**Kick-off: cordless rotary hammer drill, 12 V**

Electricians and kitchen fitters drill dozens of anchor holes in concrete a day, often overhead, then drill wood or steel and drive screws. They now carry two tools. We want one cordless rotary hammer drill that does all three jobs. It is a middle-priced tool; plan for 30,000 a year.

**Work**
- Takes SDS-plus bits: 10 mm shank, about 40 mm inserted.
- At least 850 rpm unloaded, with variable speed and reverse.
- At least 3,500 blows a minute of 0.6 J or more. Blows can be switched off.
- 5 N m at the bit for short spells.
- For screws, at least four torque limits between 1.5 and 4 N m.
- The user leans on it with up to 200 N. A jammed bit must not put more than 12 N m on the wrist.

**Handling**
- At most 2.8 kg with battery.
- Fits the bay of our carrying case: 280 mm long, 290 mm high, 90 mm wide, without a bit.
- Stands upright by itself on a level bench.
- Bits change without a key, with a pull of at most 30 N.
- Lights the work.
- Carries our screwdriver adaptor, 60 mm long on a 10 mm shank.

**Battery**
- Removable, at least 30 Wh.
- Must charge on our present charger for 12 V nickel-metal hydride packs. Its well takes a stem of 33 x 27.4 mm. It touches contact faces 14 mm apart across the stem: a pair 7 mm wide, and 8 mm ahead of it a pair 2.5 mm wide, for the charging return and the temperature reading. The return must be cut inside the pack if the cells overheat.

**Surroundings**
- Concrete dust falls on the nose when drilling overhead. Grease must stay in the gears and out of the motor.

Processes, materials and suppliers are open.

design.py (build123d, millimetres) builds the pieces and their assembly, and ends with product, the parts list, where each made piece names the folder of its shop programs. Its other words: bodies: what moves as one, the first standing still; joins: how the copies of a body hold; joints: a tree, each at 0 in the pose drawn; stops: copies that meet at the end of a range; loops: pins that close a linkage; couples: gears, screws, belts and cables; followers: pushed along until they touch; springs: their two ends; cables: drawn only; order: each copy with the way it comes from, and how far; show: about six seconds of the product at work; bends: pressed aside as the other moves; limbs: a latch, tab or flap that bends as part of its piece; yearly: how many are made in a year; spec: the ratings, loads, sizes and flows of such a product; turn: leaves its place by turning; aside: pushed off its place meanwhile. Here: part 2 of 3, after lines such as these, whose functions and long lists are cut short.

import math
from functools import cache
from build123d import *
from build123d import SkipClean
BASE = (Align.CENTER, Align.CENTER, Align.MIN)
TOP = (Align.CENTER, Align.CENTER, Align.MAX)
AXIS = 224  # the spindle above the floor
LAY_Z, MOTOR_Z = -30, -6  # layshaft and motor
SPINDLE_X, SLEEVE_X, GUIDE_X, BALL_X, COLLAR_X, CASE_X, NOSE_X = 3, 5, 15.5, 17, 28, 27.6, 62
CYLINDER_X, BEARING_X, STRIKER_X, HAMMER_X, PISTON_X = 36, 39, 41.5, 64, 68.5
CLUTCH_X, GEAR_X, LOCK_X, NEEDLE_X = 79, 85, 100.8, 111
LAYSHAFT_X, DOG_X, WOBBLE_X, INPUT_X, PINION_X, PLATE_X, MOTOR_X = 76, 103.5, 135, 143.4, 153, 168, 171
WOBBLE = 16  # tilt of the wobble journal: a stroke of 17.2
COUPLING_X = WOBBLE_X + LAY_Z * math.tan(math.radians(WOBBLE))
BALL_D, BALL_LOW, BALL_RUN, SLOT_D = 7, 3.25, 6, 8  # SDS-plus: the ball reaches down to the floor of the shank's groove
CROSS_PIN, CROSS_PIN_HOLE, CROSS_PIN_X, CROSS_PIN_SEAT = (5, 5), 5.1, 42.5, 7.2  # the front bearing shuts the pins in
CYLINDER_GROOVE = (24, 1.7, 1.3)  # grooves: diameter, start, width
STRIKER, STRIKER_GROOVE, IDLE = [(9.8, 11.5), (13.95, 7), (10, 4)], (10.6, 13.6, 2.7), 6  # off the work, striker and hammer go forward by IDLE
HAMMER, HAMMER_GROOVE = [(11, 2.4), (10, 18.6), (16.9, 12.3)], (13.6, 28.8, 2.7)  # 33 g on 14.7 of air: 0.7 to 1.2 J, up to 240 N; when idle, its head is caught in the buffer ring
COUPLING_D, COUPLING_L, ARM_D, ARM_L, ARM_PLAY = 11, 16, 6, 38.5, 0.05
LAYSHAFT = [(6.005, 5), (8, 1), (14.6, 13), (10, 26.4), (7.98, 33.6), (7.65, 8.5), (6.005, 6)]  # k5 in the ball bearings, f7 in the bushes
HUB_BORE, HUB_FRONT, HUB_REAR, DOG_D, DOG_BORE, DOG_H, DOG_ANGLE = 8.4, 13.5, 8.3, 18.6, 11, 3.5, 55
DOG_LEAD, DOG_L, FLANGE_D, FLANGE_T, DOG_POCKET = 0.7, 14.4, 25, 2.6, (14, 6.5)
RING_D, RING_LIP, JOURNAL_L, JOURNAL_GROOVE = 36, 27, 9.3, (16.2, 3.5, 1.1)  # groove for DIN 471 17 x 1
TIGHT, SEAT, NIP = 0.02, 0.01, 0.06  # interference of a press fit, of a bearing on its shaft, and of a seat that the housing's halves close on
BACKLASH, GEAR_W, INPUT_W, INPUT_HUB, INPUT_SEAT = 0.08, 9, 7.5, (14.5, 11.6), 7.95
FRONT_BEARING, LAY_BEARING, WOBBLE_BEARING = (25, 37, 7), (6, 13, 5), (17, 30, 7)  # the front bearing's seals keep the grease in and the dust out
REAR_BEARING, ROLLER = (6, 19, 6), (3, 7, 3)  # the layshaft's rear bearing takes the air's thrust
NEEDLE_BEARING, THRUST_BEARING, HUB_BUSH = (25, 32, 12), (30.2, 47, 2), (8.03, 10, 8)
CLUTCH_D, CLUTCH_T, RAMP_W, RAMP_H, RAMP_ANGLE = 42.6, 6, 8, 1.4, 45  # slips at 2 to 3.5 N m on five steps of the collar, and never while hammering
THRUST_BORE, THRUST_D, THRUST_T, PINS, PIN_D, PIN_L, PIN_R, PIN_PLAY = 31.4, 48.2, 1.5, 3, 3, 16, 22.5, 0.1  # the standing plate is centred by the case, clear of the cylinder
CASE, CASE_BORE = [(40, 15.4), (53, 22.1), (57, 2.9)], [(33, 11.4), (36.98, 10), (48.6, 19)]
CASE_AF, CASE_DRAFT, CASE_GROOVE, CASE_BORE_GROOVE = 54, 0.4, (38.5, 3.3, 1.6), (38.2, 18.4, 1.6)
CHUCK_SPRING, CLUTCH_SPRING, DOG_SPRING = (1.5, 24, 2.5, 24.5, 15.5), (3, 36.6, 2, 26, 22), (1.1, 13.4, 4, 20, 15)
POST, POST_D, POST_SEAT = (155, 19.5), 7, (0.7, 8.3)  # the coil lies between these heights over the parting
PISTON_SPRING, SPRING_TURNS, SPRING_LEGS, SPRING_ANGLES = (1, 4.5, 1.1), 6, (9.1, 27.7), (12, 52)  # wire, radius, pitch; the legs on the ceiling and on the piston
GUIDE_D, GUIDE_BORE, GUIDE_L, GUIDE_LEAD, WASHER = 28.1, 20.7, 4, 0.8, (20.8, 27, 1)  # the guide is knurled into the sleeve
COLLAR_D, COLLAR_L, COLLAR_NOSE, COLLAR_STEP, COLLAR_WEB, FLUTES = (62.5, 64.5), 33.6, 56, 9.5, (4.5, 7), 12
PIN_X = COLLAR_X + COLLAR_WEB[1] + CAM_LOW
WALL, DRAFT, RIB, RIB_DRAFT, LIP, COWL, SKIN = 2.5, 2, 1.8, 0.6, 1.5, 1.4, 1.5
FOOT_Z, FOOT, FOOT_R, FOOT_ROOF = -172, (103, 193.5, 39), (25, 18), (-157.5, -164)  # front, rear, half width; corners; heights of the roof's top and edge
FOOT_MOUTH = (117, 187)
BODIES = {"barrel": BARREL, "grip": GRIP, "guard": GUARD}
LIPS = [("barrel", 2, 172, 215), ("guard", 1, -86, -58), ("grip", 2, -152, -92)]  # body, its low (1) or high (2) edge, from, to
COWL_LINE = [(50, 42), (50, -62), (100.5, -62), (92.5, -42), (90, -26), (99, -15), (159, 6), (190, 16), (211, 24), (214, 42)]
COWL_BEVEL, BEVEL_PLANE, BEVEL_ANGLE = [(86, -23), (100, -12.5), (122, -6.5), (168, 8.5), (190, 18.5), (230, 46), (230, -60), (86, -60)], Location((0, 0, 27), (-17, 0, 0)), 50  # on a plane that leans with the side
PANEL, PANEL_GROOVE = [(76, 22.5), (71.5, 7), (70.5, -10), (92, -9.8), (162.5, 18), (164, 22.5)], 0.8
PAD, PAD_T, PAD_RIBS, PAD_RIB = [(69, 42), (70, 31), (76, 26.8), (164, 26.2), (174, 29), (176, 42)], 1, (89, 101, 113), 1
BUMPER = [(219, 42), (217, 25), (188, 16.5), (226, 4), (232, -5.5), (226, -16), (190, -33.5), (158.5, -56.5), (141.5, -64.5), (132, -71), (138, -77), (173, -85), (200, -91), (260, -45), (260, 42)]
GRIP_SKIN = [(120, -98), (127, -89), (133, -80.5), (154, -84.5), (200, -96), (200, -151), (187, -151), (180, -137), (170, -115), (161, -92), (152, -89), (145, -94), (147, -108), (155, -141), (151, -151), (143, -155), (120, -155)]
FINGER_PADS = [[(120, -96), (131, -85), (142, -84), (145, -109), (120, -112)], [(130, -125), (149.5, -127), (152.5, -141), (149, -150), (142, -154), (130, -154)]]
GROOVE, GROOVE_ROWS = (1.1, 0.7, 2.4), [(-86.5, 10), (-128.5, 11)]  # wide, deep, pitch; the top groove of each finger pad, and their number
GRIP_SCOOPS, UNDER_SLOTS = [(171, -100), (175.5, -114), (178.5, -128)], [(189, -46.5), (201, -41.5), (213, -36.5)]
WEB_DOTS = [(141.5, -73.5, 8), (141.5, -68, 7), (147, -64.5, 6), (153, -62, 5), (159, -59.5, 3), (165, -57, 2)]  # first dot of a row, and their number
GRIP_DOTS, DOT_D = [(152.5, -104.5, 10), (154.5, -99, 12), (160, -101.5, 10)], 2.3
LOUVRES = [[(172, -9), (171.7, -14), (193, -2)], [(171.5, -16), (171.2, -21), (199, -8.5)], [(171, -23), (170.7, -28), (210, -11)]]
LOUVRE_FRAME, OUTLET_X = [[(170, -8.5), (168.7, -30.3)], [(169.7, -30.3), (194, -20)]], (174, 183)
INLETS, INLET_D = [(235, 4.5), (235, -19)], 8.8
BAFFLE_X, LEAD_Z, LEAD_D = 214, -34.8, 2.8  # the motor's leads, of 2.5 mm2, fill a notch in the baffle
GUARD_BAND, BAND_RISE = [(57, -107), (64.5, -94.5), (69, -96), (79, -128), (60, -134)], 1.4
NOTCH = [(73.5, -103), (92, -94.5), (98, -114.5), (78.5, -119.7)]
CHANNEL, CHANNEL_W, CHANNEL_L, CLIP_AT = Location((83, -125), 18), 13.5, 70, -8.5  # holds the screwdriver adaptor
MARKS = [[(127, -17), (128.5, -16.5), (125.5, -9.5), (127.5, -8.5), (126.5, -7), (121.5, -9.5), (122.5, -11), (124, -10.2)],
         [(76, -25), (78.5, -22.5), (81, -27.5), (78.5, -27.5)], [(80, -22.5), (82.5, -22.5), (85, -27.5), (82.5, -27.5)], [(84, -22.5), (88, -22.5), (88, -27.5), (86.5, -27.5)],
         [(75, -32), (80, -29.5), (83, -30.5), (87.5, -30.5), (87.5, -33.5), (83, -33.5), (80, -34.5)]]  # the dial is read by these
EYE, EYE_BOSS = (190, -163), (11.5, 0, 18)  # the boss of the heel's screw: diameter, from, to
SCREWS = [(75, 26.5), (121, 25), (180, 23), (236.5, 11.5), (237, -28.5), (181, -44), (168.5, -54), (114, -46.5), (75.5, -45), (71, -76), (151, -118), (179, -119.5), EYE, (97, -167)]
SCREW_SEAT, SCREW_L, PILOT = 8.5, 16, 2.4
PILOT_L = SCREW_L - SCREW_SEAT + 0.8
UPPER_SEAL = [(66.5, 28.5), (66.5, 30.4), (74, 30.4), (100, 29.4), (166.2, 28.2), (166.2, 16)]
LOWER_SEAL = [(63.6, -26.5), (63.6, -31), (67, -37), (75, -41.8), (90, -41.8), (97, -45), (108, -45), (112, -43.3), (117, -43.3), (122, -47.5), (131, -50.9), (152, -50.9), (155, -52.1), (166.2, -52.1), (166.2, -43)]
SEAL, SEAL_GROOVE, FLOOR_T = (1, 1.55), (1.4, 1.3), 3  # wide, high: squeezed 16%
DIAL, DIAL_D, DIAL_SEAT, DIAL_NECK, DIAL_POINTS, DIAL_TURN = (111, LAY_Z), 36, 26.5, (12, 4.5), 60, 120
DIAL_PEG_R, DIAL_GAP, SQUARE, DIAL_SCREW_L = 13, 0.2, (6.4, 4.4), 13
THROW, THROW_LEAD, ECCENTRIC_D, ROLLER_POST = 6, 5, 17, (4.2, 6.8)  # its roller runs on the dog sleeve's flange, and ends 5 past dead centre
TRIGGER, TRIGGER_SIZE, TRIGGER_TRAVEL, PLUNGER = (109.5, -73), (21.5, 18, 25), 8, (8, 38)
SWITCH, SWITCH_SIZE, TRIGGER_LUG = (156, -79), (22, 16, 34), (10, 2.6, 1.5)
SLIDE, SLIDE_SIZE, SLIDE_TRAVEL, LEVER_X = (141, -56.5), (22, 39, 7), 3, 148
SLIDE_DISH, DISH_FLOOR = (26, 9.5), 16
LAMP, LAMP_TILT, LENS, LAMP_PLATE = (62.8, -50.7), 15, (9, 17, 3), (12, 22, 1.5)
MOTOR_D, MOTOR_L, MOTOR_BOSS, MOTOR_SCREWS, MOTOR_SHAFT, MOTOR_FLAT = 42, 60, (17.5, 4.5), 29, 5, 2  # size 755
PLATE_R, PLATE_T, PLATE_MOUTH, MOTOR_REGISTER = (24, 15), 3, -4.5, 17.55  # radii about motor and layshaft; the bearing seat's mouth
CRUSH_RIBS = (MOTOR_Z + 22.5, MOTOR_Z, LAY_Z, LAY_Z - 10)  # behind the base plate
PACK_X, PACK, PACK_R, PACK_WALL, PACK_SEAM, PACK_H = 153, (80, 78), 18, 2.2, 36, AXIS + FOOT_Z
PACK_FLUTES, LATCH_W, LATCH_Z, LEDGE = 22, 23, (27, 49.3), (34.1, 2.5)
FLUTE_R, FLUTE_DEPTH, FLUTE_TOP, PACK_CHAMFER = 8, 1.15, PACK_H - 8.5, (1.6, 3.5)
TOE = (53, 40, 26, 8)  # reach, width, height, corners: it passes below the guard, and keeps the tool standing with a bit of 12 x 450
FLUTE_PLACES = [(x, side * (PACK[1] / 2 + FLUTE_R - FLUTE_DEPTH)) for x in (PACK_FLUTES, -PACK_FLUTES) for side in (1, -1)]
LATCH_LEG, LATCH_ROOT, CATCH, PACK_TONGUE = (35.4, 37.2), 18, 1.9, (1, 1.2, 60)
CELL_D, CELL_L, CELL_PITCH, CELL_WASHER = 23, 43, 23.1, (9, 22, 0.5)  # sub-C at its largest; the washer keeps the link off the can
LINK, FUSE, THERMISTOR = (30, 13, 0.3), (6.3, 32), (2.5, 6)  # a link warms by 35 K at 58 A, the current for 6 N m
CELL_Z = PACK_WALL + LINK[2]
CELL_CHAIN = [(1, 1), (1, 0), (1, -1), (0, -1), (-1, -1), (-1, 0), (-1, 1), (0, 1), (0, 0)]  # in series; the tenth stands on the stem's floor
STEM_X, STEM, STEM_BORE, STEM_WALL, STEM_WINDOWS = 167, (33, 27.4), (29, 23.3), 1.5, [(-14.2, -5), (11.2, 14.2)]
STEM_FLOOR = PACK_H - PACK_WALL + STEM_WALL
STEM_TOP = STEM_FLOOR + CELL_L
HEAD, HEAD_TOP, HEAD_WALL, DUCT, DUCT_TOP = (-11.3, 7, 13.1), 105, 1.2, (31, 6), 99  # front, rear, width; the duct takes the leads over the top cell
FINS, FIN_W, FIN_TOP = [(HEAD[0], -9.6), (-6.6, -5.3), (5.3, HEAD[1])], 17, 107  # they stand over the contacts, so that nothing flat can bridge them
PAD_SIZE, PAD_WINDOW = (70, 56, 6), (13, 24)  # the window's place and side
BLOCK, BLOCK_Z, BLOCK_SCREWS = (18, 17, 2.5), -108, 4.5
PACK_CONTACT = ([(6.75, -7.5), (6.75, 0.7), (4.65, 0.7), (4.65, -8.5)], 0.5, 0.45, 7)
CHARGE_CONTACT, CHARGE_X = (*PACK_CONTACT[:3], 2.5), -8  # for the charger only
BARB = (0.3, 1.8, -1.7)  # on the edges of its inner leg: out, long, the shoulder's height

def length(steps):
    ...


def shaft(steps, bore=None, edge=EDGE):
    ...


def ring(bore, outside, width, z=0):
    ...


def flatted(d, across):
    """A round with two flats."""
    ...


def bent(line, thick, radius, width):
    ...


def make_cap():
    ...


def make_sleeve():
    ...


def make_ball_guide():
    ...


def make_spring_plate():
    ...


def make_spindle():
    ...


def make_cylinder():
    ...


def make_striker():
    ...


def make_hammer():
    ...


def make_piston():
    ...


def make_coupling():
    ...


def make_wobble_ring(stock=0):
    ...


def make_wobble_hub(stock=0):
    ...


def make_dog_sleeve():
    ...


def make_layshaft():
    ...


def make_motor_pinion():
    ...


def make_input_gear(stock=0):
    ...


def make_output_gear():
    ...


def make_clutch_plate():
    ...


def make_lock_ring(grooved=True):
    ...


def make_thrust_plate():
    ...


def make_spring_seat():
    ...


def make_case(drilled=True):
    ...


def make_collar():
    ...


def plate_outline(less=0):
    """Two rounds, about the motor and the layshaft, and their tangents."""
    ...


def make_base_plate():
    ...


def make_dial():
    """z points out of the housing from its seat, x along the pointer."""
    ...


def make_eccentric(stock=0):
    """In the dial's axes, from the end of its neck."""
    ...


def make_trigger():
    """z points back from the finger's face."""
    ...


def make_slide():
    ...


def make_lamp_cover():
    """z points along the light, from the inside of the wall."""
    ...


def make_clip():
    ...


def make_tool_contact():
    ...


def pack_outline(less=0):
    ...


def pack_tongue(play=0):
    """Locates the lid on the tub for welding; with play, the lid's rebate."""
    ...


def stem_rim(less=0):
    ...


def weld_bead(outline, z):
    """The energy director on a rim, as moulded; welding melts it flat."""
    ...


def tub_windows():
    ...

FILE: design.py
def make_tub(beaded=False):
    with BuildPart() as tub:
        with BuildSketch(Plane.XY.offset(PACK_SEAM)):
            add(pack_outline())
        extrude(amount=-PACK_SEAM, taper=RIB_DRAFT)
        chamfer(tub.edges().group_by(Axis.Z)[0], *PACK_CHAMFER, reference=tub.faces().sort_by(Axis.Z)[0])
        (reach, wide, high, corner), front = TOE, PACK[0] / 2
        with BuildSketch(Plane.XY.offset(high)):  # the toe under the nose
            with Locations((-front - reach, 0)):
                RectangleRounded(reach + 20, wide, corner, align=(Align.MIN, Align.CENTER))
        extrude(amount=-high, taper=RIB_DRAFT)
        with BuildSketch(Plane.XY.offset(high)):  # over the toe the wall leans back, so that the mould opens upward there
            with Locations((-front - 0.3, 0)):
                Rectangle(10, wide, align=(Align.MIN, Align.CENTER))
        extrude(amount=PACK_SEAM - high, taper=RIB_DRAFT)
        with BuildSketch():  # the toe is cored from below
            with Locations((-front, 0)):
                RectangleRounded(reach - PACK_WALL - 0.3, wide - 2 * PACK_WALL - 0.6, corner - PACK_WALL, align=(Align.MAX, Align.CENTER))
        extrude(amount=high - PACK_WALL, taper=RIB_DRAFT, mode=Mode.SUBTRACT)
        with BuildSketch(Plane.XY.offset(PACK_SEAM)):
            add(pack_outline(PACK_WALL))
        extrude(amount=PACK_WALL - PACK_SEAM, taper=RIB_DRAFT, mode=Mode.SUBTRACT)
        with Locations(*FLUTE_PLACES):
            Cone(FLUTE_R + 0.38, FLUTE_R, PACK_SEAM, align=BASE, mode=Mode.SUBTRACT)
        with BuildSketch(Plane.XY.offset(PACK_WALL)):  # a socket for the foot of each latch
            with GridLocations(LATCH_W - 3.6, 2 * LATCH_LEG[0], 2, 2):
                Rectangle(7.4, 3.8)
            with Locations((-CELL_PITCH / 2, CELL_PITCH / 2), (-CELL_PITCH / 2, -CELL_PITCH / 2)):  # posts between the cells keep them off the latches
                Circle(4.7)
                Circle(3.2, mode=Mode.SUBTRACT)
        extrude(amount=LATCH_ROOT - PACK_WALL, taper=1)
        with BuildSketch(Plane.XY.offset(PACK_WALL)):
            with GridLocations(1, sum(LATCH_LEG), 1, 2):
                Rectangle(LATCH_W + 0.2, LATCH_LEG[1] - LATCH_LEG[0] + 0.06)
        extrude(amount=LATCH_Z[0], taper=-RIB_DRAFT, mode=Mode.SUBTRACT)
        add(tub_windows(), mode=Mode.SUBTRACT)
        add(pack_tongue())
        if beaded:
            add(weld_bead(pack_outline, PACK_SEAM))
    return tub.part


def make_lid(beaded=False):
    under = PACK_H - PACK_WALL
    with BuildPart() as lid:
        with BuildSketch(Plane.XY.offset(PACK_SEAM)):
            add(pack_outline())
        extrude(amount=PACK_H - PACK_SEAM, taper=RIB_DRAFT)
        for z, size, draft, mode in ((PACK_H, STEM, RIB_DRAFT, Mode.ADD), (STEM_FLOOR, STEM_BORE, -RIB_DRAFT, Mode.SUBTRACT)):
            with BuildSketch(Plane.XY.offset(z)):
                with Locations((STEM_X - PACK_X, 0)):
                    SlotOverall(*size)
            extrude(amount=STEM_TOP - z, taper=draft, mode=mode)
        with BuildSketch(Plane.XY.offset(PACK_SEAM)):
            add(pack_outline(PACK_WALL))
        extrude(amount=under - PACK_SEAM, taper=RIB_DRAFT, mode=Mode.SUBTRACT)
        add(pack_tongue(0.1), mode=Mode.SUBTRACT)
        with Locations(*FLUTE_PLACES):
            Cylinder(FLUTE_R, FLUTE_TOP, align=BASE, mode=Mode.SUBTRACT)
            with Locations((0, 0, FLUTE_TOP)):
                Sphere(FLUTE_R, mode=Mode.SUBTRACT)
        with BuildSketch(Plane.XZ):
            with Locations((0, PACK_SEAM)):
                Trapezoid(LATCH_W + 1, under - PACK_SEAM, 89, align=(Align.CENTER, Align.MIN))
        extrude(amount=PACK[1], both=True, mode=Mode.SUBTRACT)
        with Locations((0, 32.7, PACK_H), (0, -32.7, PACK_H)):  # the hooks come through
            Box(LATCH_W + 0.8, 7.2, PACK_WALL, align=TOP, mode=Mode.SUBTRACT)
        for x0, x1 in STEM_WINDOWS:  # the leads come up beside the cell
            with Locations((STEM_X - PACK_X + (x0 + x1) / 2, 0, STEM_FLOOR)):
                Box(x1 - x0, DUCT[1] - 1, STEM_WALL, align=TOP, mode=Mode.SUBTRACT)
        if beaded:
            add(Pos(STEM_X - PACK_X, 0) * weld_bead(stem_rim, STEM_TOP))
    return lid.part


def make_pack_cap():
    """Is wired while it is open below, then closes the stem and holds its cell down; about the stem's axis."""
    (front, rear, _), deck, lean = HEAD, STEM_TOP + STEM_WALL, 2 * math.tan(math.radians(RIB_DRAFT))
    with BuildPart() as cap:
        with BuildSketch(Plane.XY.offset(STEM_TOP)):
            SlotOverall(*(v - lean * (STEM_TOP - PACK_H) for v in STEM))
        extrude(amount=STEM_WALL)
        with BuildSketch(Plane.XY.offset(STEM_TOP)):  # four lugs centre it in the stem, and the cell in it
            SlotOverall(*(v + lean * CELL_L - 0.2 for v in STEM_BORE))
            Circle(CELL_D / 2 + 0.1, mode=Mode.SUBTRACT)
            Rectangle(STEM[0], DUCT[1] + 9, mode=Mode.INTERSECT)
            Rectangle(STEM[0], DUCT[1], mode=Mode.SUBTRACT)
        extrude(amount=-2.5)
        for x0, x1, across, top in ((*HEAD, HEAD_TOP), (-DUCT[0] / 2, DUCT[0] / 2, DUCT[1], DUCT_TOP), (front + 1, rear - 1, STEM_WALL, FIN_TOP), *((*fin, FIN_W, FIN_TOP) for fin in FINS)):
            with BuildSketch(Plane.XY.offset(deck)), Locations(((x0 + x1) / 2, 0)):
                Rectangle(x1 - x0, across)
            extrude(amount=top - deck, taper=RIB_DRAFT)
        for x0, x1, across, top in ((*HEAD, HEAD_TOP), (-DUCT[0] / 2, DUCT[0] / 2, DUCT[1], DUCT_TOP)):
            with BuildSketch(Plane.XY.offset(STEM_TOP)), Locations(((x0 + x1) / 2, 0)):
                Rectangle(x1 - x0 - 2 * HEAD_WALL, across - 2 * HEAD_WALL)
            extrude(amount=top - deck, taper=RIB_DRAFT, mode=Mode.SUBTRACT)
        for x, contact in ((0, PACK_CONTACT), (CHARGE_X, CHARGE_CONTACT)):  # the contacts go in
            with Locations((x, 4.35, HEAD_TOP), (x, -4.35, HEAD_TOP)):
                Box(contact[3] + 0.2, 1.2, STEM_WALL, align=TOP, mode=Mode.SUBTRACT)
    return cap.part


def make_latch():
    """A springy leg, a button and a hook; y is taken from the middle of the pack."""
    (low, high), hook, face = LATCH_Z, PACK_H + LEDGE[1] + 0.55, PACK[1] / 2 + 0.2
    (inner, outer), shank, tip = LATCH_LEG, LEDGE[0] - 0.2, LEDGE[0] + CATCH
    with BuildPart() as latch:
        with BuildSketch(Plane.YZ):
            Polygon((inner, PACK_WALL), (outer, PACK_WALL), (outer, low), (face, low), (face, high), (shank, high), (shank, hook), (tip, hook), (tip, hook + 0.5),
                    (shank - 0.3, hook + 3.9), (shank - 2, hook + 3.9), (shank - 2, high - WALL), (face - 2.4, high - WALL), (face - 2.4, low + 3), (inner, low + 0.5), align=None)
            with Locations(*((face, low + 6 + 5.5 * k) for k in range(3))):  # finger grooves
                Rectangle(1.6, 1.8, mode=Mode.SUBTRACT)
        extrude(amount=LATCH_W / 2, both=True, taper=0.5)
    return latch.part


def make_pack_contact(line, thick, radius, width):
    out, long, z = BARB
    with BuildPart() as contact:
        add(bent(line, thick, radius, width))
        with BuildSketch(Plane.YZ.offset(line[-1][0])):  # the barbs catch under the top of the battery's head
            Polygon((-width / 2, z - long), (width / 2, z - long), (width / 2 + out, z), (-width / 2 - out, z), align=None)
        extrude(amount=thick / 2, both=True)
    return contact.part


def make_link():
    with BuildPart() as link:
        with BuildSketch():
            RectangleRounded(*LINK[:2], 2)
        extrude(amount=LINK[2])
    return link.part


def make_cell_pad():
    with BuildPart() as pad:
        with BuildSketch():
            RectangleRounded(*PAD_SIZE[:2], 8)
            with Locations((PAD_WINDOW[0], 0)):  # for the leads
                RectangleRounded(PAD_WINDOW[1], PAD_WINDOW[1], 3, rotation=45, mode=Mode.SUBTRACT)
        extrude(amount=PAD_SIZE[2])
    return pad.part


# ---------------------------------------------------------------- Housing: x runs back, y up, z out of the parting; the right half is mirrored
def even(rows, count=20):
    """Rows at even steps, on curves through the given ones that never overshoot."""
    steps = [math.hypot(b[0] - a[0], max(abs(v - u) for u, v in zip(a[1:4], b[1:4]))) for a, b in zip(rows, rows[1:])]
    rates = [[(v - u) / h for u, v in zip(a, b)] for a, b, h in zip(rows, rows[1:], steps)]
    slopes = [rates[0], *([2 * p * q / (p + q) if p * q > 0 else 0 for p, q in zip(a, b)] for a, b in zip(rates, rates[1:])), rates[-1]]
    out = []
    for i in range(count):
        s, k = i * sum(steps) / (count - 1), 0
        while k < len(steps) - 1 and s > steps[k]:
            s, k = s - steps[k], k + 1
        t, h = s / steps[k], steps[k]
        out.append([(1 + 2 * t) * (1 - t) ** 2 * a + t * (1 - t) ** 2 * h * p + t * t * (3 - 2 * t) * b + t * t * (t - 1) * h * q for a, b, p, q in zip(rows[k], rows[k + 1], slopes[k], slopes[k + 1])])
    return out


@cache
def body(name, grow=0, start=0):
    """Half of a lofted body, larger all round by grow; its first row is moved by start."""
    rows, wires = even(BODIES[name]), []
    for k, (s, low, high, half, crest, *full) in enumerate(rows):
        a, b = rows[max(k - 1, 0)], rows[min(k + 1, len(rows) - 1)]
        slopes = [(v - u) / (b[0] - a[0]) for u, v in zip(a[1:4], b[1:4])]
        shift = -grow * slopes[2] / math.hypot(1, slopes[2]) if k else start
        low, high, half = (v + way * grow * math.hypot(1, m) + m * shift for v, m, way in zip((low, high, half), slopes, (-1, 1, 1)))
        end = math.tan(math.radians(RIB_DRAFT)) * ((k == 0) - (k == len(rows) - 1))  # flat ends have draft too
        at = lambda u, v: Vector(s + shift + end * v, u, v) if name == "barrel" else Vector(u, s + shift + end * v, v)
        edges = [Edge.make_line(at(high, -0.3), at(low, -0.3))]
        for edge, f in zip((low, high), full):
            side, corner, lean = 0.39 + 0.61 * f, 0.79 + 0.21 * f, math.copysign(half * math.tan(math.radians(DRAFT)), crest - edge)
            reach = edge + lean - crest
            edges.append(Edge.make_bezier(at(edge, -0.3), at(edge + side * lean, side * half), at(crest + corner * reach, corner * half), at(crest + side * reach, half), at(crest, half)))
        wires.append(Wire(edges))
    return Solid.make_loft(wires).split(Plane.XY)


@cache
def foot(less=0):
    """A skirt under an arched roof, smaller all round by less."""
    (front, rear, half), (top, brow) = FOOT, FOOT_ROOF
    lean = lambda z, angle: z * math.tan(math.radians(angle))
    with BuildPart() as part:
        with BuildSketch(Plane.YZ):
            with BuildLine():
                Polyline((top - less, 0), (FOOT_Z + less, 0), (FOOT_Z + less + lean(half, RIB_DRAFT), half + 1), (brow - less, half + 1))
                TangentArc((top - less, 0), (brow - less, half + 1), tangent=(-lean(1, DRAFT), 1))
            make_face()
        extrude(amount=rear + 1)
        extrude(foot_plan(front + less, rear - less, half - less, FOOT_R[0] - less, FOOT_R[1] - less), -FOOT_Z + 1, mode=Mode.INTERSECT)
        if not less:
            fillet(part.faces().sort_by(Axis.Y)[-1].edges().filter_by(lambda edge: edge.center().Z > 1), 2)
    return part.part


def foot_plan(front, rear, half, front_r, rear_r):
    lean = half * math.tan(math.radians(DRAFT))
    with BuildSketch(Plane.XZ) as plan:
        Polygon((front, 0), (rear, 0), (rear - lean, half), (front + lean, half), align=None)
        for end, radius in ((0, front_r), (-1, rear_r)):
            fillet(plan.vertices().group_by(Axis.Y)[-1].sort_by(Axis.X)[end], radius)
    return plan.sketch


def prism(points, blend=3, taper=1, start=-1, end=41, grow=0):
    """An outline on the side, drawn out along the pull with draft; each corner is rounded over the length blend."""
    corners = [Vector(p) for p in points]
    sides = [b - a for a, b in zip(corners, corners[1:] + corners[:1])]
    with BuildPart() as part:
        with BuildSketch(Plane.XY.offset(start)) as outline:
            Polygon(*points, align=None)
            if grow:
                offset(amount=grow, kind=Kind.INTERSECTION)
            for corner, a, b in zip(corners if blend else [], sides[-1:] + sides, sides):
                radius = min(blend, 0.42 * a.length, 0.42 * b.length) / math.tan(math.radians(a.get_angle(b) / 2))
                fillet(outline.vertices().sort_by_distance(corner)[0], max(radius, 0.8))
        extrude(amount=end - start)
        draft(part.faces().filter_by(Axis.Z, reverse=True), Plane.XY, taper)
    return part.part


def box(x, y, long, high):
    return [(x + i * long / 2, y + j * high / 2) for i, j in ((-1, -1), (1, -1), (1, 1), (-1, 1))]


def rib(x0, x1, y0, y1, start=-1):
    return prism([(x0, y0), (x1, y0), (x1, y1), (x0, y1)], 0, -RIB_DRAFT, start)


def band(line, wide):
    """The outline of a strip along a line."""
    points = [Vector(p) for p in line]
    ways = [(b - a).normalized().rotate(Axis.Z, 90) for a, b in zip(points, points[1:])]
    mitres = [(a + b) / (1 + a.dot(b)) * wide / 2 for a, b in zip(ways[:1] + ways, ways + ways[-1:])]
    return [tuple(p + side * m)[:2] for side in (-1, 1) for p, m in list(zip(points, mitres))[::-side]]


def make_seal(line, size=SEAL):
    """Stands on the floor of its groove in the left half."""
    with BuildPart() as seal:
        with BuildSketch(Plane.XY.offset(SEAL_GROOVE[1])):
            Polygon(*band(line, size[0]), align=None)
        extrude(amount=size[1], dir=(0, 0, -1))
    return seal.part


def along(x, y=0):
    """Lays a piece's z along the spindle, with its x downward."""
    return Pos(x, y) * Rot(0, 90, 0) * Rot(0, 0, -90)


def seat(x0, x1, d, y=0):
    return along(x0, y) * Solid.make_cylinder(d / 2, x1 - x0)


def pins(places, d, start, end, draft=0):
    """Round pins along the pull."""
    wide = d / 2 + (end - start) * math.tan(math.radians(draft))
    return [Pos(x, y, start) * (Solid.make_cone(d / 2, wide, end - start) if draft else Solid.make_cylinder(d / 2, end - start)) for x, y in places]


def dots(rows, pitch, angle):
    return [(x + k * pitch * math.cos(math.radians(angle)), y + k * pitch * math.sin(math.radians(angle))) for x, y, count in rows for k in range(count)]

def tangent(solid, *places):
    """The plane that touches a body's side amid these places."""
    middle = sum(map(Vector, places), Vector()) / len(places)
    point, normal = solid.find_intersection_points(Axis(middle + (0, 0, 50), (0, 0, -1)))[0]
    return Plane(point, z_dir=normal)


def engraving(line, solid, depth):
    return prism(line, 0, -0.1, 10).split(tangent(solid, *line).offset(-depth))


def hollowed(solid, room):
    """Shells a half with a room that lies inside it and is open at the parting."""
    rim, mouth = (shape.faces().filter_by(Plane.XY).group_by(Axis.Z)[0] for shape in (solid, room))
    with SkipClean():
        return Solid(Shell((solid.faces() - rim) + (room.faces() - mouth) + Sketch(rim).cut(Sketch(mouth)).faces()))


LAMP_AT = Pos(*LAMP) * Rot(0, 0, -LAMP_TILT) * Rot(0, -90, 0) * Rot(0, 0, 90)
CLIP_PLACE = CHANNEL * Pos(0, CLIP_AT, WALL)
FLANGE_X, FLANGE_PLAY = CASE_X + length(CASE[:2]), 0.15

@cache
def barrel():
    """A raised cowl with a bevelled edge lies over its front, and frames the name panel."""
    frame = prism(PANEL, 3, -RIB_DRAFT) - prism(PANEL, 1.4, RIB_DRAFT, grow=-PANEL_GROOVE)
    with BuildPart() as part:
        add(body("barrel"))
        add(body("barrel", COWL, 0.15) & (prism(COWL_LINE, 7) - [frame, BEVEL_PLANE * prism(COWL_BEVEL, 0, -BEVEL_ANGLE, -12, 8)]))
    return part.part


@cache
def form():
    with BuildPart() as guard:
        add(body("guard"))
        add(body("guard", BAND_RISE) & prism(GUARD_BAND, 1))
        add(prism(NOTCH, 1.5, -1), mode=Mode.SUBTRACT)
    with BuildPart() as part:
        add([barrel(), body("grip"), guard.part, foot(), *pins([EYE], *EYE_BOSS, -2)])
    return part.part


@cache
def textured():
    louvres = [engraving(line, body("barrel"), 1.1) for line in LOUVRES] + [engraving(band(line, 0.9), body("barrel"), 0.8) for line in LOUVRE_FRAME]
    dimples = [pin for place in dots(GRIP_DOTS, 4, -72) for pin in pins([place], DOT_D, tangent(body("grip"), place).origin.Z - 0.8, 25)]
    with BuildPart() as part:
        add(form())
        add([*louvres, *dimples, prism(box(*SLIDE, *SLIDE_DISH), 5, -2, DISH_FLOOR, 25) - prism(BUMPER, 7)], mode=Mode.SUBTRACT)
    return part.part


@cache
def outside(left):
    """The half as a solid."""
    if not left:
        return textured()
    with BuildPart() as part:
        add(textured())
        add(pins([DIAL], DIAL_D + 3.5, 10, DIAL_SEAT - 0.3, -2))
        add([engraving(line, barrel(), 0.7) for line in MARKS], mode=Mode.SUBTRACT)
    return part.part


@cache
def windows(left):
    """The openings that the cavity forms."""
    with BuildPart() as part:
        add([prism(line, 0, -RIB_DRAFT, 22, 30, -0.3) for line in LOUVRES])
        add(rib(*OUTLET_X, -40, 0), mode=Mode.INTERSECT)
        add([pins([place], INLET_D, 14, 28, RIB_DRAFT)[0] - prism(box(*place, 12, RIB), 0, 0.1) for place in INLETS])
        if left:
            add(pins([DIAL], DIAL_D + 0.8, DIAL_SEAT, 36, 2) + pins([DIAL], 14.5, DIAL_SEAT - 1.9, 36) + pins([DIAL], DIAL_NECK[0] + 0.2, 20, 36))
            with BuildSketch(Plane.XY.offset(DIAL_SEAT)):  # the peg's track ends the dial's travel
                SlotArc(Edge.make_circle(DIAL_PEG_R, Plane((*DIAL, 0)), DIAL_POINTS + 90, DIAL_POINTS + 90 + DIAL_TURN), 3.1)
            extrude(amount=-1.4)
            add(CHANNEL * prism(box(0, 0, CHANNEL_W, CHANNEL_L), 1, -RIB_DRAFT, WALL, 26))
        else:
            add(pins(SCREWS, 6, SCREW_SEAT, 41, RIB_DRAFT) + pins(SCREWS, 3.2, -1, SCREW_SEAT))
    return part.part


@cache
def hollow():
    with BuildPart() as part:
        add(body("guard", -WALL, WALL))
        add(prism(NOTCH, 1.5, -1, grow=WALL), mode=Mode.SUBTRACT)
        add([body("barrel", -WALL, WALL + 0.3), body("grip", -WALL, -2.5), foot(WALL)])
    return part.part


def needle_cradle():
    """Three ribs across and three along carry the cup over its whole width; the halves close on it."""
    _, d, wide = NEEDLE_BEARING
    front, rear, r = NEEDLE_X - 1.3, NEEDLE_X + wide + 1.3, d / 2 + WALL
    with BuildPart() as cradle:
        add([rib(front, front + 2.8, -r, 32), rib(rear - 2.8, rear, -r, 32), rib(NEEDLE_X + wide / 2 - 1.7, NEEDLE_X + wide / 2 + 1.7, 1 - r, r - 1)])
        add([rib(front + 1, rear - 1, y0, y1) for y0, y1 in ((-r, 3.2 - r), (-1.4, 1.4), (r - 3.2, r))])
        add([seat(front - 1, rear + 1, d - 3), seat(NEEDLE_X - 0.05, NEEDLE_X + wide + 0.05, d - NIP)], mode=Mode.SUBTRACT)
    return cradle.part


def layshaft_cradle():
    """A rib under the front bearing, and two buttresses that it stands against."""
    _, d, wide = LAY_BEARING
    with BuildPart() as cradle:
        add(rib(LAYSHAFT_X + 0.7, LAYSHAFT_X + wide, -46, -14))
        add([rib(LAYSHAFT_X - 2.5, LAYSHAFT_X + 2, LAY_Z + y - 1.2, LAY_Z + y + 1.2) for y in (0, d / 2 - 0.4)])
        add([seat(70, 90, CLUTCH_D + 1), seat(70, 90, d - 2.5, LAY_Z), seat(LAYSHAFT_X - 0.05, 90, d - NIP, LAY_Z)], mode=Mode.SUBTRACT)
    return cradle.part


def partition():
    """The base plate's rim and front face lie close in this groove and shut the grease in; crush ribs on the drafted rear wall take up the play."""
    with BuildPart() as walls:
        add([rib(PLATE_X - 3.3, PLATE_X + 0.15, -52, 30), rib(MOTOR_X + 0.3, MOTOR_X + 2.6, -52, 30)])
        add([rib(MOTOR_X - 0.1, MOTOR_X + 1, y - 0.8, y + 0.8) for y in CRUSH_RIBS])
        with BuildSketch(Plane(along(PLATE_X, MOTOR_Z))):
            add(plate_outline(2 + NIP / 2))
        extrude(amount=-4, mode=Mode.SUBTRACT)
        with BuildSketch(Plane(along(PLATE_X, MOTOR_Z))):
            add(plate_outline(-0.2))
        extrude(amount=PLATE_T - NIP / 2, mode=Mode.SUBTRACT)
        add(seat(MOTOR_X - 1, MOTOR_X + 4, MOTOR_D + 0.2, MOTOR_Z), mode=Mode.SUBTRACT)
    return walls.part


@cache
def ribbed():
    """The inside of both halves, between their ribs."""
    with BuildPart() as stem:
        with BuildSketch():
            SlotOverall(STEM[0] + 0.25, STEM[1] + 0.25)
        extrude(amount=26, taper=RIB_DRAFT)
    with BuildPart() as ribs:
        add(rib(NOSE_X, FLANGE_X + 5, -31, 34))  # grips the clutch case
        add(prism([(FLANGE_X - 0.4, -33), (FLANGE_X + 3.3, -33), (FLANGE_X + 3.3, -14), (FLANGE_X - 0.4, -14)], 0, RIB_DRAFT), mode=Mode.SUBTRACT)
        add([needle_cradle(), layshaft_cradle(), partition(),
             prism(band(LOWER_SEAL[:-2] + [(MOTOR_X + 1.5, LOWER_SEAL[-2][1])], FLOOR_T), 0, -RIB_DRAFT),  # the gear chamber's floor; the lamp's leads pass under it
             rib(126, TRIGGER[0] + TRIGGER_SIZE[0] - TRIGGER_LUG[2] - 0.5, -80, -66),  # stops the trigger's lugs
             rib(BAFFLE_X, BAFFLE_X + RIB, -46, 28) - seat(BAFFLE_X - 1, BAFFLE_X + 4, MOTOR_D + 0.2, MOTOR_Z),  # cradles the motor from wall to wall, and sends the air through it
             rib(141, 170, -92, -92 + RIB), rib(157, 170, -68, -68 + RIB), rib(159, 159 + RIB, -99, -58),  # round the switch
             *(rib(x - 1.4, x + 1.4, BLOCK_Z - 5, BLOCK_Z + 2.5) for x in (STEM_X - BLOCK[0] / 2, STEM_X + BLOCK[0] / 2)),  # round the ends of the terminal block
             *(rib(138, 192, y, y + RIB) for y in (-141, -155)),  # guide the battery's stem
             Pos(*LAMP) * Rot(0, 0, -LAMP_TILT) * rib(LAMP_PLATE[2] + 0.2, LAMP_PLATE[2] + 0.2 + RIB, -5, 5)])  # behind the lamp cover
        with Locations((BAFFLE_X, LEAD_Z)):
            Box(10, LEAD_D + 0.4, 2 * LEAD_D + 0.6, mode=Mode.SUBTRACT)
        for place, (long, across, high) in ((SWITCH, SWITCH_SIZE), ((STEM_X, BLOCK_Z - BLOCK[2] / 2), BLOCK)):
            with Locations(place):
                Box(long + 0.2, high + 0.2, across + 0.2, mode=Mode.SUBTRACT)
        add(Pos(STEM_X, -162) * Rot(-90, 0, 0) * stem.part, mode=Mode.SUBTRACT)
    return hollow() - ribs.part


@cache
def room(left):
    """The inside of one half, with its bosses."""
    x, y = POST
    with BuildPart() as bosses:
        add(rib(x - RIB / 2, x + RIB / 2, y - 5, 32, POST_SEAT[1] if left else -1))  # shuts the piston's spring in
        add(pins(SCREWS, 6.6, -9, 41, RIB_DRAFT) if left else pins(SCREWS, 8.6, -1, 41, RIB_DRAFT))
        if left:
            add([*pins([DIAL], DIAL_D + 6, DIAL_SEAT - WALL, 36), *pins([DIAL], 18, DIAL_SEAT - DIAL_NECK[1] + 0.15, 36), *pins([POST], POST_D - 0.2, -9, 41, RIB_DRAFT),
                 CHANNEL * prism(box(0, 0, CHANNEL_W + 20, CHANNEL_L + 2 * WALL), 0, -RIB_DRAFT)])
            add(pins(SCREWS, PILOT - 0.1, PILOT_L - 1, 23.5, -RIB_DRAFT) + pins([POST], POST_D - 2.4, -9, 23.5, -RIB_DRAFT), mode=Mode.SUBTRACT)  # cores them down to the wall
    with BuildPart() as part:
        add(ribbed())
        add(bosses.part, mode=Mode.SUBTRACT)
        if left:
            add(pins(SCREWS, PILOT, 0, PILOT_L))  # the pilots stay round where a rib or the wall crosses their boss
    return part.part


@cache
def pockets(left):
    """The seats and openings that the core forms in ribs and wall."""
    with BuildPart() as part:
        add(seat(NOSE_X - 1, FLANGE_X + 5.5, CASE[1][0] - NIP))
        with BuildSketch(Plane(along(FLANGE_X - FLANGE_PLAY))):  # the thrust of drilling bears on this groove's rear wall
            add(flatted(CASE[2][0] + 0.2, CASE_AF + 0.1))
        extrude(amount=CASE[2][1] + FLANGE_PLAY)
        extrude(Pos(0, FOOT_Z + LEDGE[1] + 0.6) * foot_plan(*FOOT_MOUTH, LEDGE[0], 12, 12), 4)  # the latches hook over its edge
        with BuildSketch(Plane(along(TRIGGER[0] + 5, TRIGGER[1]))):
            RectangleRounded(TRIGGER_SIZE[2] + 0.6, TRIGGER_SIZE[1] + 0.6, 3.8)
        extrude(amount=TRIGGER_SIZE[0] + TRIGGER_TRAVEL - 4)
        with BuildSketch():
            with Locations(SLIDE):
                SlotOverall(SLIDE_SIZE[0] + 0.8, SLIDE_SIZE[2] + 0.8)
        extrude(amount=20, taper=0.5)
        with BuildSketch(Plane(LAMP_AT)):
            Ellipse(LENS[0] / 2 + 0.1, LENS[1] / 2 + 0.1)
        extrude(amount=6)
        with Locations(LAMP_AT * Pos(0, 0, 0.05)):
            Box(*(v + 0.15 for v in LAMP_PLATE), align=TOP)
            Cylinder(4.15, 6, align=TOP)
        if left:
            add(pins([tuple(CLIP_PLACE.position)[:2]], PILOT, -9, WALL + 1) + [make_seal(line, (SEAL_GROOVE[0], 3)) for line in (UPPER_SEAL, LOWER_SEAL)])
        else:
            add(lip(left))
    return part.part


def lip(left):
    """The left half's tongue, or the right half's rebate, on the inner half of the wall."""
    near, far, past = (1.3, 2.3, 0) if left else (1.15, 3.2, 0.3)
    with BuildPart() as part:
        with BuildSketch():
            for name, edge, start, end in LIPS:
                rows, way = [r for r in even(BODIES[name]) if start < r[0] < end], 1 if edge == 1 else -1
                line = [(r[0] + past * ((r is rows[-1]) - (r is rows[0])), r[edge]) for r in rows]
                band = [(s, u + way * near) for s, u in line] + [(s, u + way * far) for s, u in line[::-1]]
                Polygon(*(band if name == "barrel" else [p[::-1] for p in band]), align=None)
        extrude(amount=LIP if left else LIP + 0.2, dir=(0, 0, -1 if left else 1))
        if left:  # the boss of the clip's screw stands out beyond the parting too
            with Locations(CLIP_PLACE * Pos(0, 0, -WALL)):
                Cone(3, 3.2, 4.4, align=TOP)
                Cylinder(1.2, 4.4, align=TOP, mode=Mode.SUBTRACT)
    return part.part


def finger_groove(y):
    """Runs round the front of the grip."""
    spots = [body("grip", SKIN - GROOVE[1]).find_intersection_points(Axis((0, y, z), (1, 0, 0)))[0][0] for z in (1, 9, 15)]
    floor = Edge.make_three_point_arc(*spots)
    with BuildPart(Plane(floor.arc_center, x_dir=(1, 0, 0), z_dir=(0, 1, 0))) as part:
        Cylinder(floor.radius + 10, GROOVE[0])
        Cylinder(floor.radius, GROOVE[0], mode=Mode.SUBTRACT)
    return part.part


@cache
def grip_skin():
    with BuildPart() as grooves:
        add([finger_groove(top - k * GROOVE[2]) for top, count in GROOVE_ROWS for k in range(count)])
        add([prism(line, 4, -1) for line in FINGER_PADS], mode=Mode.INTERSECT)
    with BuildPart() as skin:
        add(body("grip", SKIN) & prism(GRIP_SKIN, 5))
        add([grooves.part, *(prism([(x, y), (x + 8, y - 7.5), (x + 9, y - 1)], 1.8, -1) for x, y in GRIP_SCOOPS)], mode=Mode.SUBTRACT)
    return skin.part


@cache
def bumper_skin():
    with BuildPart() as skin:
        add([body("barrel", SKIN), body("grip", SKIN)])
        add(prism(BUMPER, 7), mode=Mode.INTERSECT)
        add(pins(dots(WEB_DOTS, 4.8, -13), DOT_D - 0.2, 5, 25, RIB_DRAFT), mode=Mode.SUBTRACT)
        with BuildSketch(Plane.XY.offset(5)):
            with Locations(*UNDER_SLOTS):
                SlotOverall(7, 2.6, rotation=22)
        extrude(amount=20, mode=Mode.SUBTRACT)
    return skin.part


@cache
def top_skin():
    with BuildPart() as skin:
        add(body("barrel", COWL + PAD_T, 0.3) & prism(PAD, 5))
        add([prism([(x - 2.8, 42), (x - 2.8, 27.6), (x + 2.8, 27.6), (x + 2.8, 42)], 2, end=22) & body("barrel", COWL + PAD_T + PAD_RIB, 0.3) for x in PAD_RIBS])
    return skin.part


def handed(part, left):
    return part if left else mirror(part, Plane.XY)


@cache
def make_housing(left):
    with BuildPart() as half:
        add(hollowed(outside(left), room(left)))
        add([pockets(left), windows(left)], mode=Mode.SUBTRACT)
        if left:
            add(lip(left))
    return handed(half.part, left)


@cache
def layer(skin):
    return skin() - form()


@cache
def make_skin(skin, left):
    """A soft layer that is moulded over a half."""
    with BuildPart() as part:
        add(layer(skin))
        add(windows(left), mode=Mode.SUBTRACT)
    return handed(part.part, left)


# ---------------------------------------------------------------- Springs and bought parts
def make_spring(wire, outer, coils, free, fitted):
    return ring(outer - 2 * wire, outer, fitted)


def piston_spring_line():
    """About the post, in the housing's axes: leg, coil, leg."""
    (_, radius, pitch), (first, last) = PISTON_SPRING, SPRING_ANGLES
    coil = Pos(0, 0, POST_SEAT[0]) * Rot(0, 0, first + 90) * Edge.make_helix(pitch, pitch * (SPRING_TURNS + (last - first) / 360), radius)
    fixed, working = (Vector(long, 0).rotate(Axis.Z, angle) for long, angle in zip(SPRING_LEGS, SPRING_ANGLES))
    return [Edge.make_line(coil @ 0 + fixed, coil @ 0), coil, Edge.make_line(coil @ 1, coil @ 1 - working)]


def make_piston_spring():
    line = piston_spring_line()
    with BuildPart() as spring:
        for edge, leg in zip(line, (0, 0, 2)):
            with BuildSketch(Plane(edge @ 0, x_dir=(0, 0, 1), z_dir=line[leg] % 0)):
                Circle(PISTON_SPRING[0] / 2)
            sweep(path=edge, is_frenet=True)
    return spring.part


def make_inner_ring(bore, outside, width):
    return ring(bore, bore + 0.32 * (outside - bore), width)


def make_outer_ring(bore, outside, width):
    return ring(bore + 0.32 * (outside - bore) + 0.05, outside, width)


def make_needle_cup():
    bore, outside, width = NEEDLE_BEARING
    return ring(bore + 1, outside, width) - ring(bore, outside - 2, width - 2, 1)


def make_needles():
    bore, outside, width = NEEDLE_BEARING
    return ring(bore, outside - 2.05, width - 2.2, 1.1)


def make_snap_ring(bore, outside, thick):
    with BuildPart() as part:
        add(ring(bore, outside, thick))
        Box(outside, 5, 2 * thick, align=(Align.MIN, Align.CENTER, Align.CENTER), mode=Mode.SUBTRACT)
    return part.part


def make_circlip():
    """DIN 471 17 x 1."""
    inner, lug, back = JOURNAL_GROOVE[0] / 2, 3.8, 2.3
    with BuildPart() as clip:
        with BuildSketch():
            with Locations((0, 0.2 * back)):
                Circle(inner + 0.8 * back)
            Rectangle(10, 2 * inner, align=(Align.CENTER, Align.MAX))
            Circle(inner + lug, mode=Mode.INTERSECT)
            Circle(inner, mode=Mode.SUBTRACT)
            Rectangle(3.3, 2 * inner, align=(Align.CENTER, Align.MAX), mode=Mode.SUBTRACT)
            with Locations((-3.3, -9.6), (3.3, -9.6)):
                Circle(0.85, mode=Mode.SUBTRACT)
        extrude(amount=1)
    return clip.part


def make_o_ring(bore, cord):
    return Solid.make_torus((bore + cord) / 2, cord / 2)


def make_clutch_pin():
    with BuildPart() as pin:
        Cylinder(PIN_D / 2, PIN_L, align=BASE)
        fillet(pin.edges().filter_by(GeomType.CIRCLE), PIN_D / 2 - 0.1)
    return pin.part

def make_screw(d, long, head, high):
    with BuildPart() as screw:
        Cylinder(head / 2, high, align=BASE)
        fillet(screw.edges().sort_by(Axis.Z)[-1], 0.4 * high)
        Cylinder(d / 2, long, align=TOP)
        with BuildSketch(Plane.XY.offset(high)):
            Rectangle(d, d / 4)
            Rectangle(d / 4, d)
        extrude(amount=-high / 2, mode=Mode.SUBTRACT)
    return screw.part

def make_motor():
    with BuildPart() as motor:
        Cylinder(MOTOR_D / 2, MOTOR_L, align=BASE)
        fillet(motor.edges().filter_by(GeomType.CIRCLE), 1)
        with Locations((0, 0, -MOTOR_BOSS[1])):
            Cylinder(MOTOR_BOSS[0] / 2, MOTOR_L + 2 * MOTOR_BOSS[1], align=BASE)
        Cylinder(MOTOR_SHAFT / 2 + 0.02, 20, mode=Mode.SUBTRACT)
        with GridLocations(1, MOTOR_SCREWS, 1, 2):
            Cylinder(2, 12, mode=Mode.SUBTRACT)
        with Locations(*((0, side * MOTOR_D / 2, z) for side in (1, -1) for z in (8, MOTOR_L - 7))):  # air leaves at the fan, and enters at the brushes
            Box(18, 6, 7, mode=Mode.SUBTRACT)
        with Locations((12, 7, MOTOR_L), (12, -7, MOTOR_L)):  # terminals
            Box(0.6, 4.8, 5, align=BASE)
    return motor.part


def make_motor_shaft():
    with BuildPart() as part:
        Cylinder(MOTOR_SHAFT / 2, MOTOR_X - PINION_X + 9.9, align=BASE)
        with Locations((0, MOTOR_FLAT + 1, 0)):
            Box(MOTOR_SHAFT, 2, GEAR_W + 1, align=BASE, mode=Mode.SUBTRACT)
    return part.part


def make_switch():
    long, across, high = SWITCH_SIZE
    with BuildPart() as switch:
        Box(*SWITCH_SIZE)
        with Locations(Plane((TRIGGER[0] + 2 + PLUNGER[1] + TRIGGER_TRAVEL - SWITCH[0], 0, TRIGGER[1] - SWITCH[1]), z_dir=(-1, 0, 0))):
            Cylinder(PLUNGER[0] / 2 + 0.05, long, align=BASE, mode=Mode.SUBTRACT)
        with Locations((LEVER_X - SWITCH[0], 0, high / 2)):
            Box(4.1, 3 + 2 * SLIDE_TRAVEL, 4, align=TOP, mode=Mode.SUBTRACT)
        with Locations((-3, 5, -high / 2), (-3, -5, -high / 2)):  # battery terminals
            Box(5, 0.8, 5, align=TOP)
        with Locations((long / 2 + 1, 4, 4), (long / 2 + 1, -4, 4)):  # motor terminals
            Box(3, 0.8, 4)
    return switch.part


def make_lamp():
    with BuildPart() as lamp:
        Cylinder(2.5, 8.6, align=BASE)
        fillet(lamp.edges().sort_by(Axis.Z)[-1], 2.4)
        Cylinder(2.9, 1, align=BASE)
        with GridLocations(1, 2.5, 1, 2):
            Box(0.5, 0.5, 4, align=TOP)
    return lamp.part


def make_cell():
    return shaft([(CELL_D, CELL_L - 0.5), (8, 0.5)], edge=0)


TOOL = Pos(0, 0, AXIS) * Rot(90, 0, 0)  # places the housing's axes
PACK_AT = Pos(PACK_X, 0, 0)


def on(x, y=0):
    return TOOL * along(x, y)


def at(x, height=0, y=0):
    return [x, y, AXIS + height]


if __name__ == "__main__":
    thrust_x, lay_rear = PIN_X + PIN_L, LAYSHAFT_X + length(LAYSHAFT) - REAR_BEARING[2]
    wobble = on(WOBBLE_X, LAY_Z) * Rot(0, -WOBBLE, 0)
    dial = TOOL * Pos(*DIAL, DIAL_SEAT) * Rot(0, 0, DIAL_POINTS)
    roller = dial * Rot(0, 0, THROW_LEAD) * Pos(THROW, 0, -DIAL_NECK[1] - WALL - ROLLER_POST[1] - ROLLER[2])
    sides = [Rot(0, 0, 90), Rot(0, 0, -90)]
    cells = [Vector(i, j) * CELL_PITCH for i, j in CELL_CHAIN]
    cell_places = [PACK_AT * Pos(p.X, p.Y, CELL_Z + k % 2 * CELL_L) * Rot(k % 2 * 180, 0, 0) for k, p in enumerate(cells)] + [Pos(STEM_X, 0, STEM_FLOOR)]
    clutch_pin, cross_pin = make_clutch_pin(), shaft([CROSS_PIN])
    screw, motor_screw, contact_screw = make_screw(2.9, SCREW_L, 5.5, 2.4), make_screw(4, 8, 8, 3.1), make_screw(2.2, 6.5, 4.2, 1.8)
    hub_bush, latch, cell, cell_washer, link = ring(*HUB_BUSH), make_latch(), make_cell(), ring(*CELL_WASHER), make_link()
    pack_contact, charge_contact, tool_contact = make_pack_contact(*PACK_CONTACT), make_pack_contact(*CHARGE_CONTACT), make_tool_contact()
    assembly = Compound(children=[
        TOOL * make_housing(True),  # Left housing
        TOOL * make_housing(False),  # Right housing
        TOOL * make_skin(grip_skin, True),  # Left grip
        TOOL * make_skin(grip_skin, False),  # Right grip
        TOOL * make_skin(bumper_skin, True),  # Left bumper
        TOOL * make_skin(bumper_skin, False),  # Right bumper
        TOOL * make_skin(top_skin, True),  # Left pad
        TOOL * make_skin(top_skin, False),  # Right pad
        *[TOOL * Pos(x, y, -SCREW_SEAT) * Rot(180, 0, 0) * screw for x, y in SCREWS],  # Housing screw
        TOOL * make_seal(UPPER_SEAL),  # Upper seal
        TOOL * make_seal(LOWER_SEAL),  # Lower seal
        on(0) * make_cap(),  # Chuck cap
        on(SLEEVE_X) * make_sleeve(),  # Chuck sleeve
        on(GUIDE_X) * make_ball_guide(),  # Ball guide
        on(BALL_X, BALL_LOW + BALL_D / 2) * Sphere(BALL_D / 2),  # Bit ball
        on(GUIDE_X + GUIDE_L) * make_spring_plate(),  # Spring plate
        on(CYLINDER_X - CHUCK_SPRING[4]) * make_spring(*CHUCK_SPRING),  # Chuck spring
        on(SPINDLE_X) * make_spindle(),  # Spindle
        *[on(CROSS_PIN_X) * Rot(0, turn, 0) * Pos(0, 0, CROSS_PIN_SEAT) * cross_pin for turn in (90, -90)],  # Cross pin
        on(STRIKER_X) * make_striker(),  # Striker
        on(STRIKER_X + STRIKER_GROOVE[1] + STRIKER_GROOVE[2] / 2) * make_o_ring(10, 2),  # Striker seal
        on(STRIKER_X + length(STRIKER[:2]) + 1.5) * make_o_ring(10, 3),  # Buffer ring
        on(CYLINDER_X) * make_cylinder(),  # Cylinder
        on(HAMMER_X) * make_hammer(),  # Hammer
        on(HAMMER_X + HAMMER_GROOVE[1] + HAMMER_GROOVE[2] / 2) * make_o_ring(13, 2),  # Hammer seal
        on(PISTON_X) * make_piston(),  # Piston
        TOOL * Pos(POST) * make_piston_spring(),  # Piston spring
        on(COUPLING_X) * Rot(0, -WOBBLE, 0) * Rot(90, 0, 0) * Pos(0, 0, -COUPLING_L / 2) * make_coupling(),  # Coupling pin
        on(BEARING_X) * make_inner_ring(*FRONT_BEARING),  # Front bearing inner
        on(BEARING_X) * make_outer_ring(*FRONT_BEARING),  # Front bearing outer
        on(BEARING_X - 1.2) * make_snap_ring(CYLINDER_GROOVE[0], 27.5, 1.2),  # Cylinder snap ring
        on(BEARING_X + FRONT_BEARING[2]) * make_snap_ring(33.6, CASE_BORE_GROOVE[0], 1.5),  # Bearing snap ring
        on(COLLAR_X + COLLAR_WEB[0] - 1.55) * make_snap_ring(CASE_GROOVE[0], 43.1, 1.5),  # Collar snap ring
        on(NEEDLE_X) * make_needle_cup(),  # Needle bearing cup
        on(NEEDLE_X) * make_needles(),  # Needle bearing needles
        on(CASE_X) * make_case(),  # Clutch case
        on(COLLAR_X) * make_collar(),  # Torque collar
        *[on(PIN_X) * place * clutch_pin for place in PolarLocations(PIN_R, PINS)],  # Clutch pin
        on(thrust_x) * make_thrust_plate(),  # Thrust plate
        on(thrust_x + THRUST_T) * ring(*THRUST_BEARING),  # Thrust bearing
        on(thrust_x + THRUST_T + THRUST_BEARING[2]) * make_spring_seat(),  # Spring seat
        on(CLUTCH_X - CLUTCH_SPRING[4]) * make_spring(*CLUTCH_SPRING),  # Clutch spring
        on(CLUTCH_X) * make_clutch_plate(),  # Clutch plate
        on(GEAR_X) * make_output_gear(),  # Output gear
        on(LOCK_X) * make_lock_ring(),  # Lock ring
        on(LAYSHAFT_X, LAY_Z) * make_layshaft(),  # Layshaft
        on(LAYSHAFT_X, LAY_Z) * make_inner_ring(*LAY_BEARING),  # Layshaft bearing inner
        on(LAYSHAFT_X, LAY_Z) * make_outer_ring(*LAY_BEARING),  # Layshaft bearing outer
        on(lay_rear, LAY_Z) * make_inner_ring(*REAR_BEARING),  # Rear bearing inner
        on(lay_rear, LAY_Z) * make_outer_ring(*REAR_BEARING),  # Rear bearing outer
        on(DOG_X + DOG_POCKET[1] - DOG_SPRING[4], LAY_Z) * make_spring(*DOG_SPRING),  # Dog spring
        on(DOG_X, LAY_Z) * make_dog_sleeve(),  # Dog sleeve
        on(WOBBLE_X, LAY_Z) * make_wobble_hub(),  # Wobble hub
        *[on(WOBBLE_X - HUB_FRONT + k * HUB_BUSH[2], LAY_Z) * hub_bush for k in (0, 1)],  # Hub bush
        wobble * Pos(0, 0, -WOBBLE_BEARING[2] / 2) * make_inner_ring(*WOBBLE_BEARING),  # Wobble bearing inner
        wobble * Pos(0, 0, -WOBBLE_BEARING[2] / 2) * make_outer_ring(*WOBBLE_BEARING),  # Wobble bearing outer
        wobble * Pos(0, 0, JOURNAL_GROOVE[1] + 0.1) * make_circlip(),  # Wobble circlip
        wobble * make_wobble_ring(),  # Wobble ring
        on(INPUT_X, LAY_Z) * make_input_gear(),  # Input gear
        on(PLATE_X, MOTOR_Z) * make_base_plate(),  # Base plate
        on(MOTOR_X, MOTOR_Z) * make_motor(),  # Motor
        on(PINION_X, MOTOR_Z) * make_motor_shaft(),  # Motor shaft
        on(PINION_X, MOTOR_Z) * make_motor_pinion(),  # Motor pinion
        *[on(PLATE_X, MOTOR_Z) * Pos(0, side * MOTOR_SCREWS / 2) * Rot(180, 0, 0) * motor_screw for side in (1, -1)],  # Motor screw
        dial * make_dial(),  # Mode dial
        dial * Pos(0, 0, -0.9) * make_o_ring(DIAL_NECK[0], 1.5),  # Dial friction ring
        dial * Pos(0, 0, -DIAL_NECK[1]) * make_eccentric(),  # Eccentric
        roller * make_inner_ring(*ROLLER),  # Shift bearing inner
        roller * make_outer_ring(*ROLLER),  # Shift bearing outer
        dial * Pos(0, 0, -DIAL_NECK[1] - WALL) * Rot(180, 0, 0) * make_screw(2.9, DIAL_SCREW_L, 5.5, 2.4),  # Dial screw
        Pos(at(*SWITCH)) * make_switch(),  # Switch
        on(TRIGGER[0] + 2, TRIGGER[1]) * shaft([PLUNGER], edge=0),  # Switch plunger
        Pos(at(LEVER_X, SWITCH[1] + SWITCH_SIZE[2] / 2 - 4)) * Box(4, 3, 11, align=BASE),  # Switch lever
        on(*TRIGGER) * make_trigger(),  # Trigger
        Pos(at(*SLIDE)) * make_slide(),  # Reversing slide
        TOOL * LAMP_AT * make_lamp_cover(),  # Lamp cover
        TOOL * LAMP_AT * Pos(0, 0, -9) * make_lamp(),  # Lamp
        TOOL * CLIP_PLACE * make_clip(),  # Adaptor clip
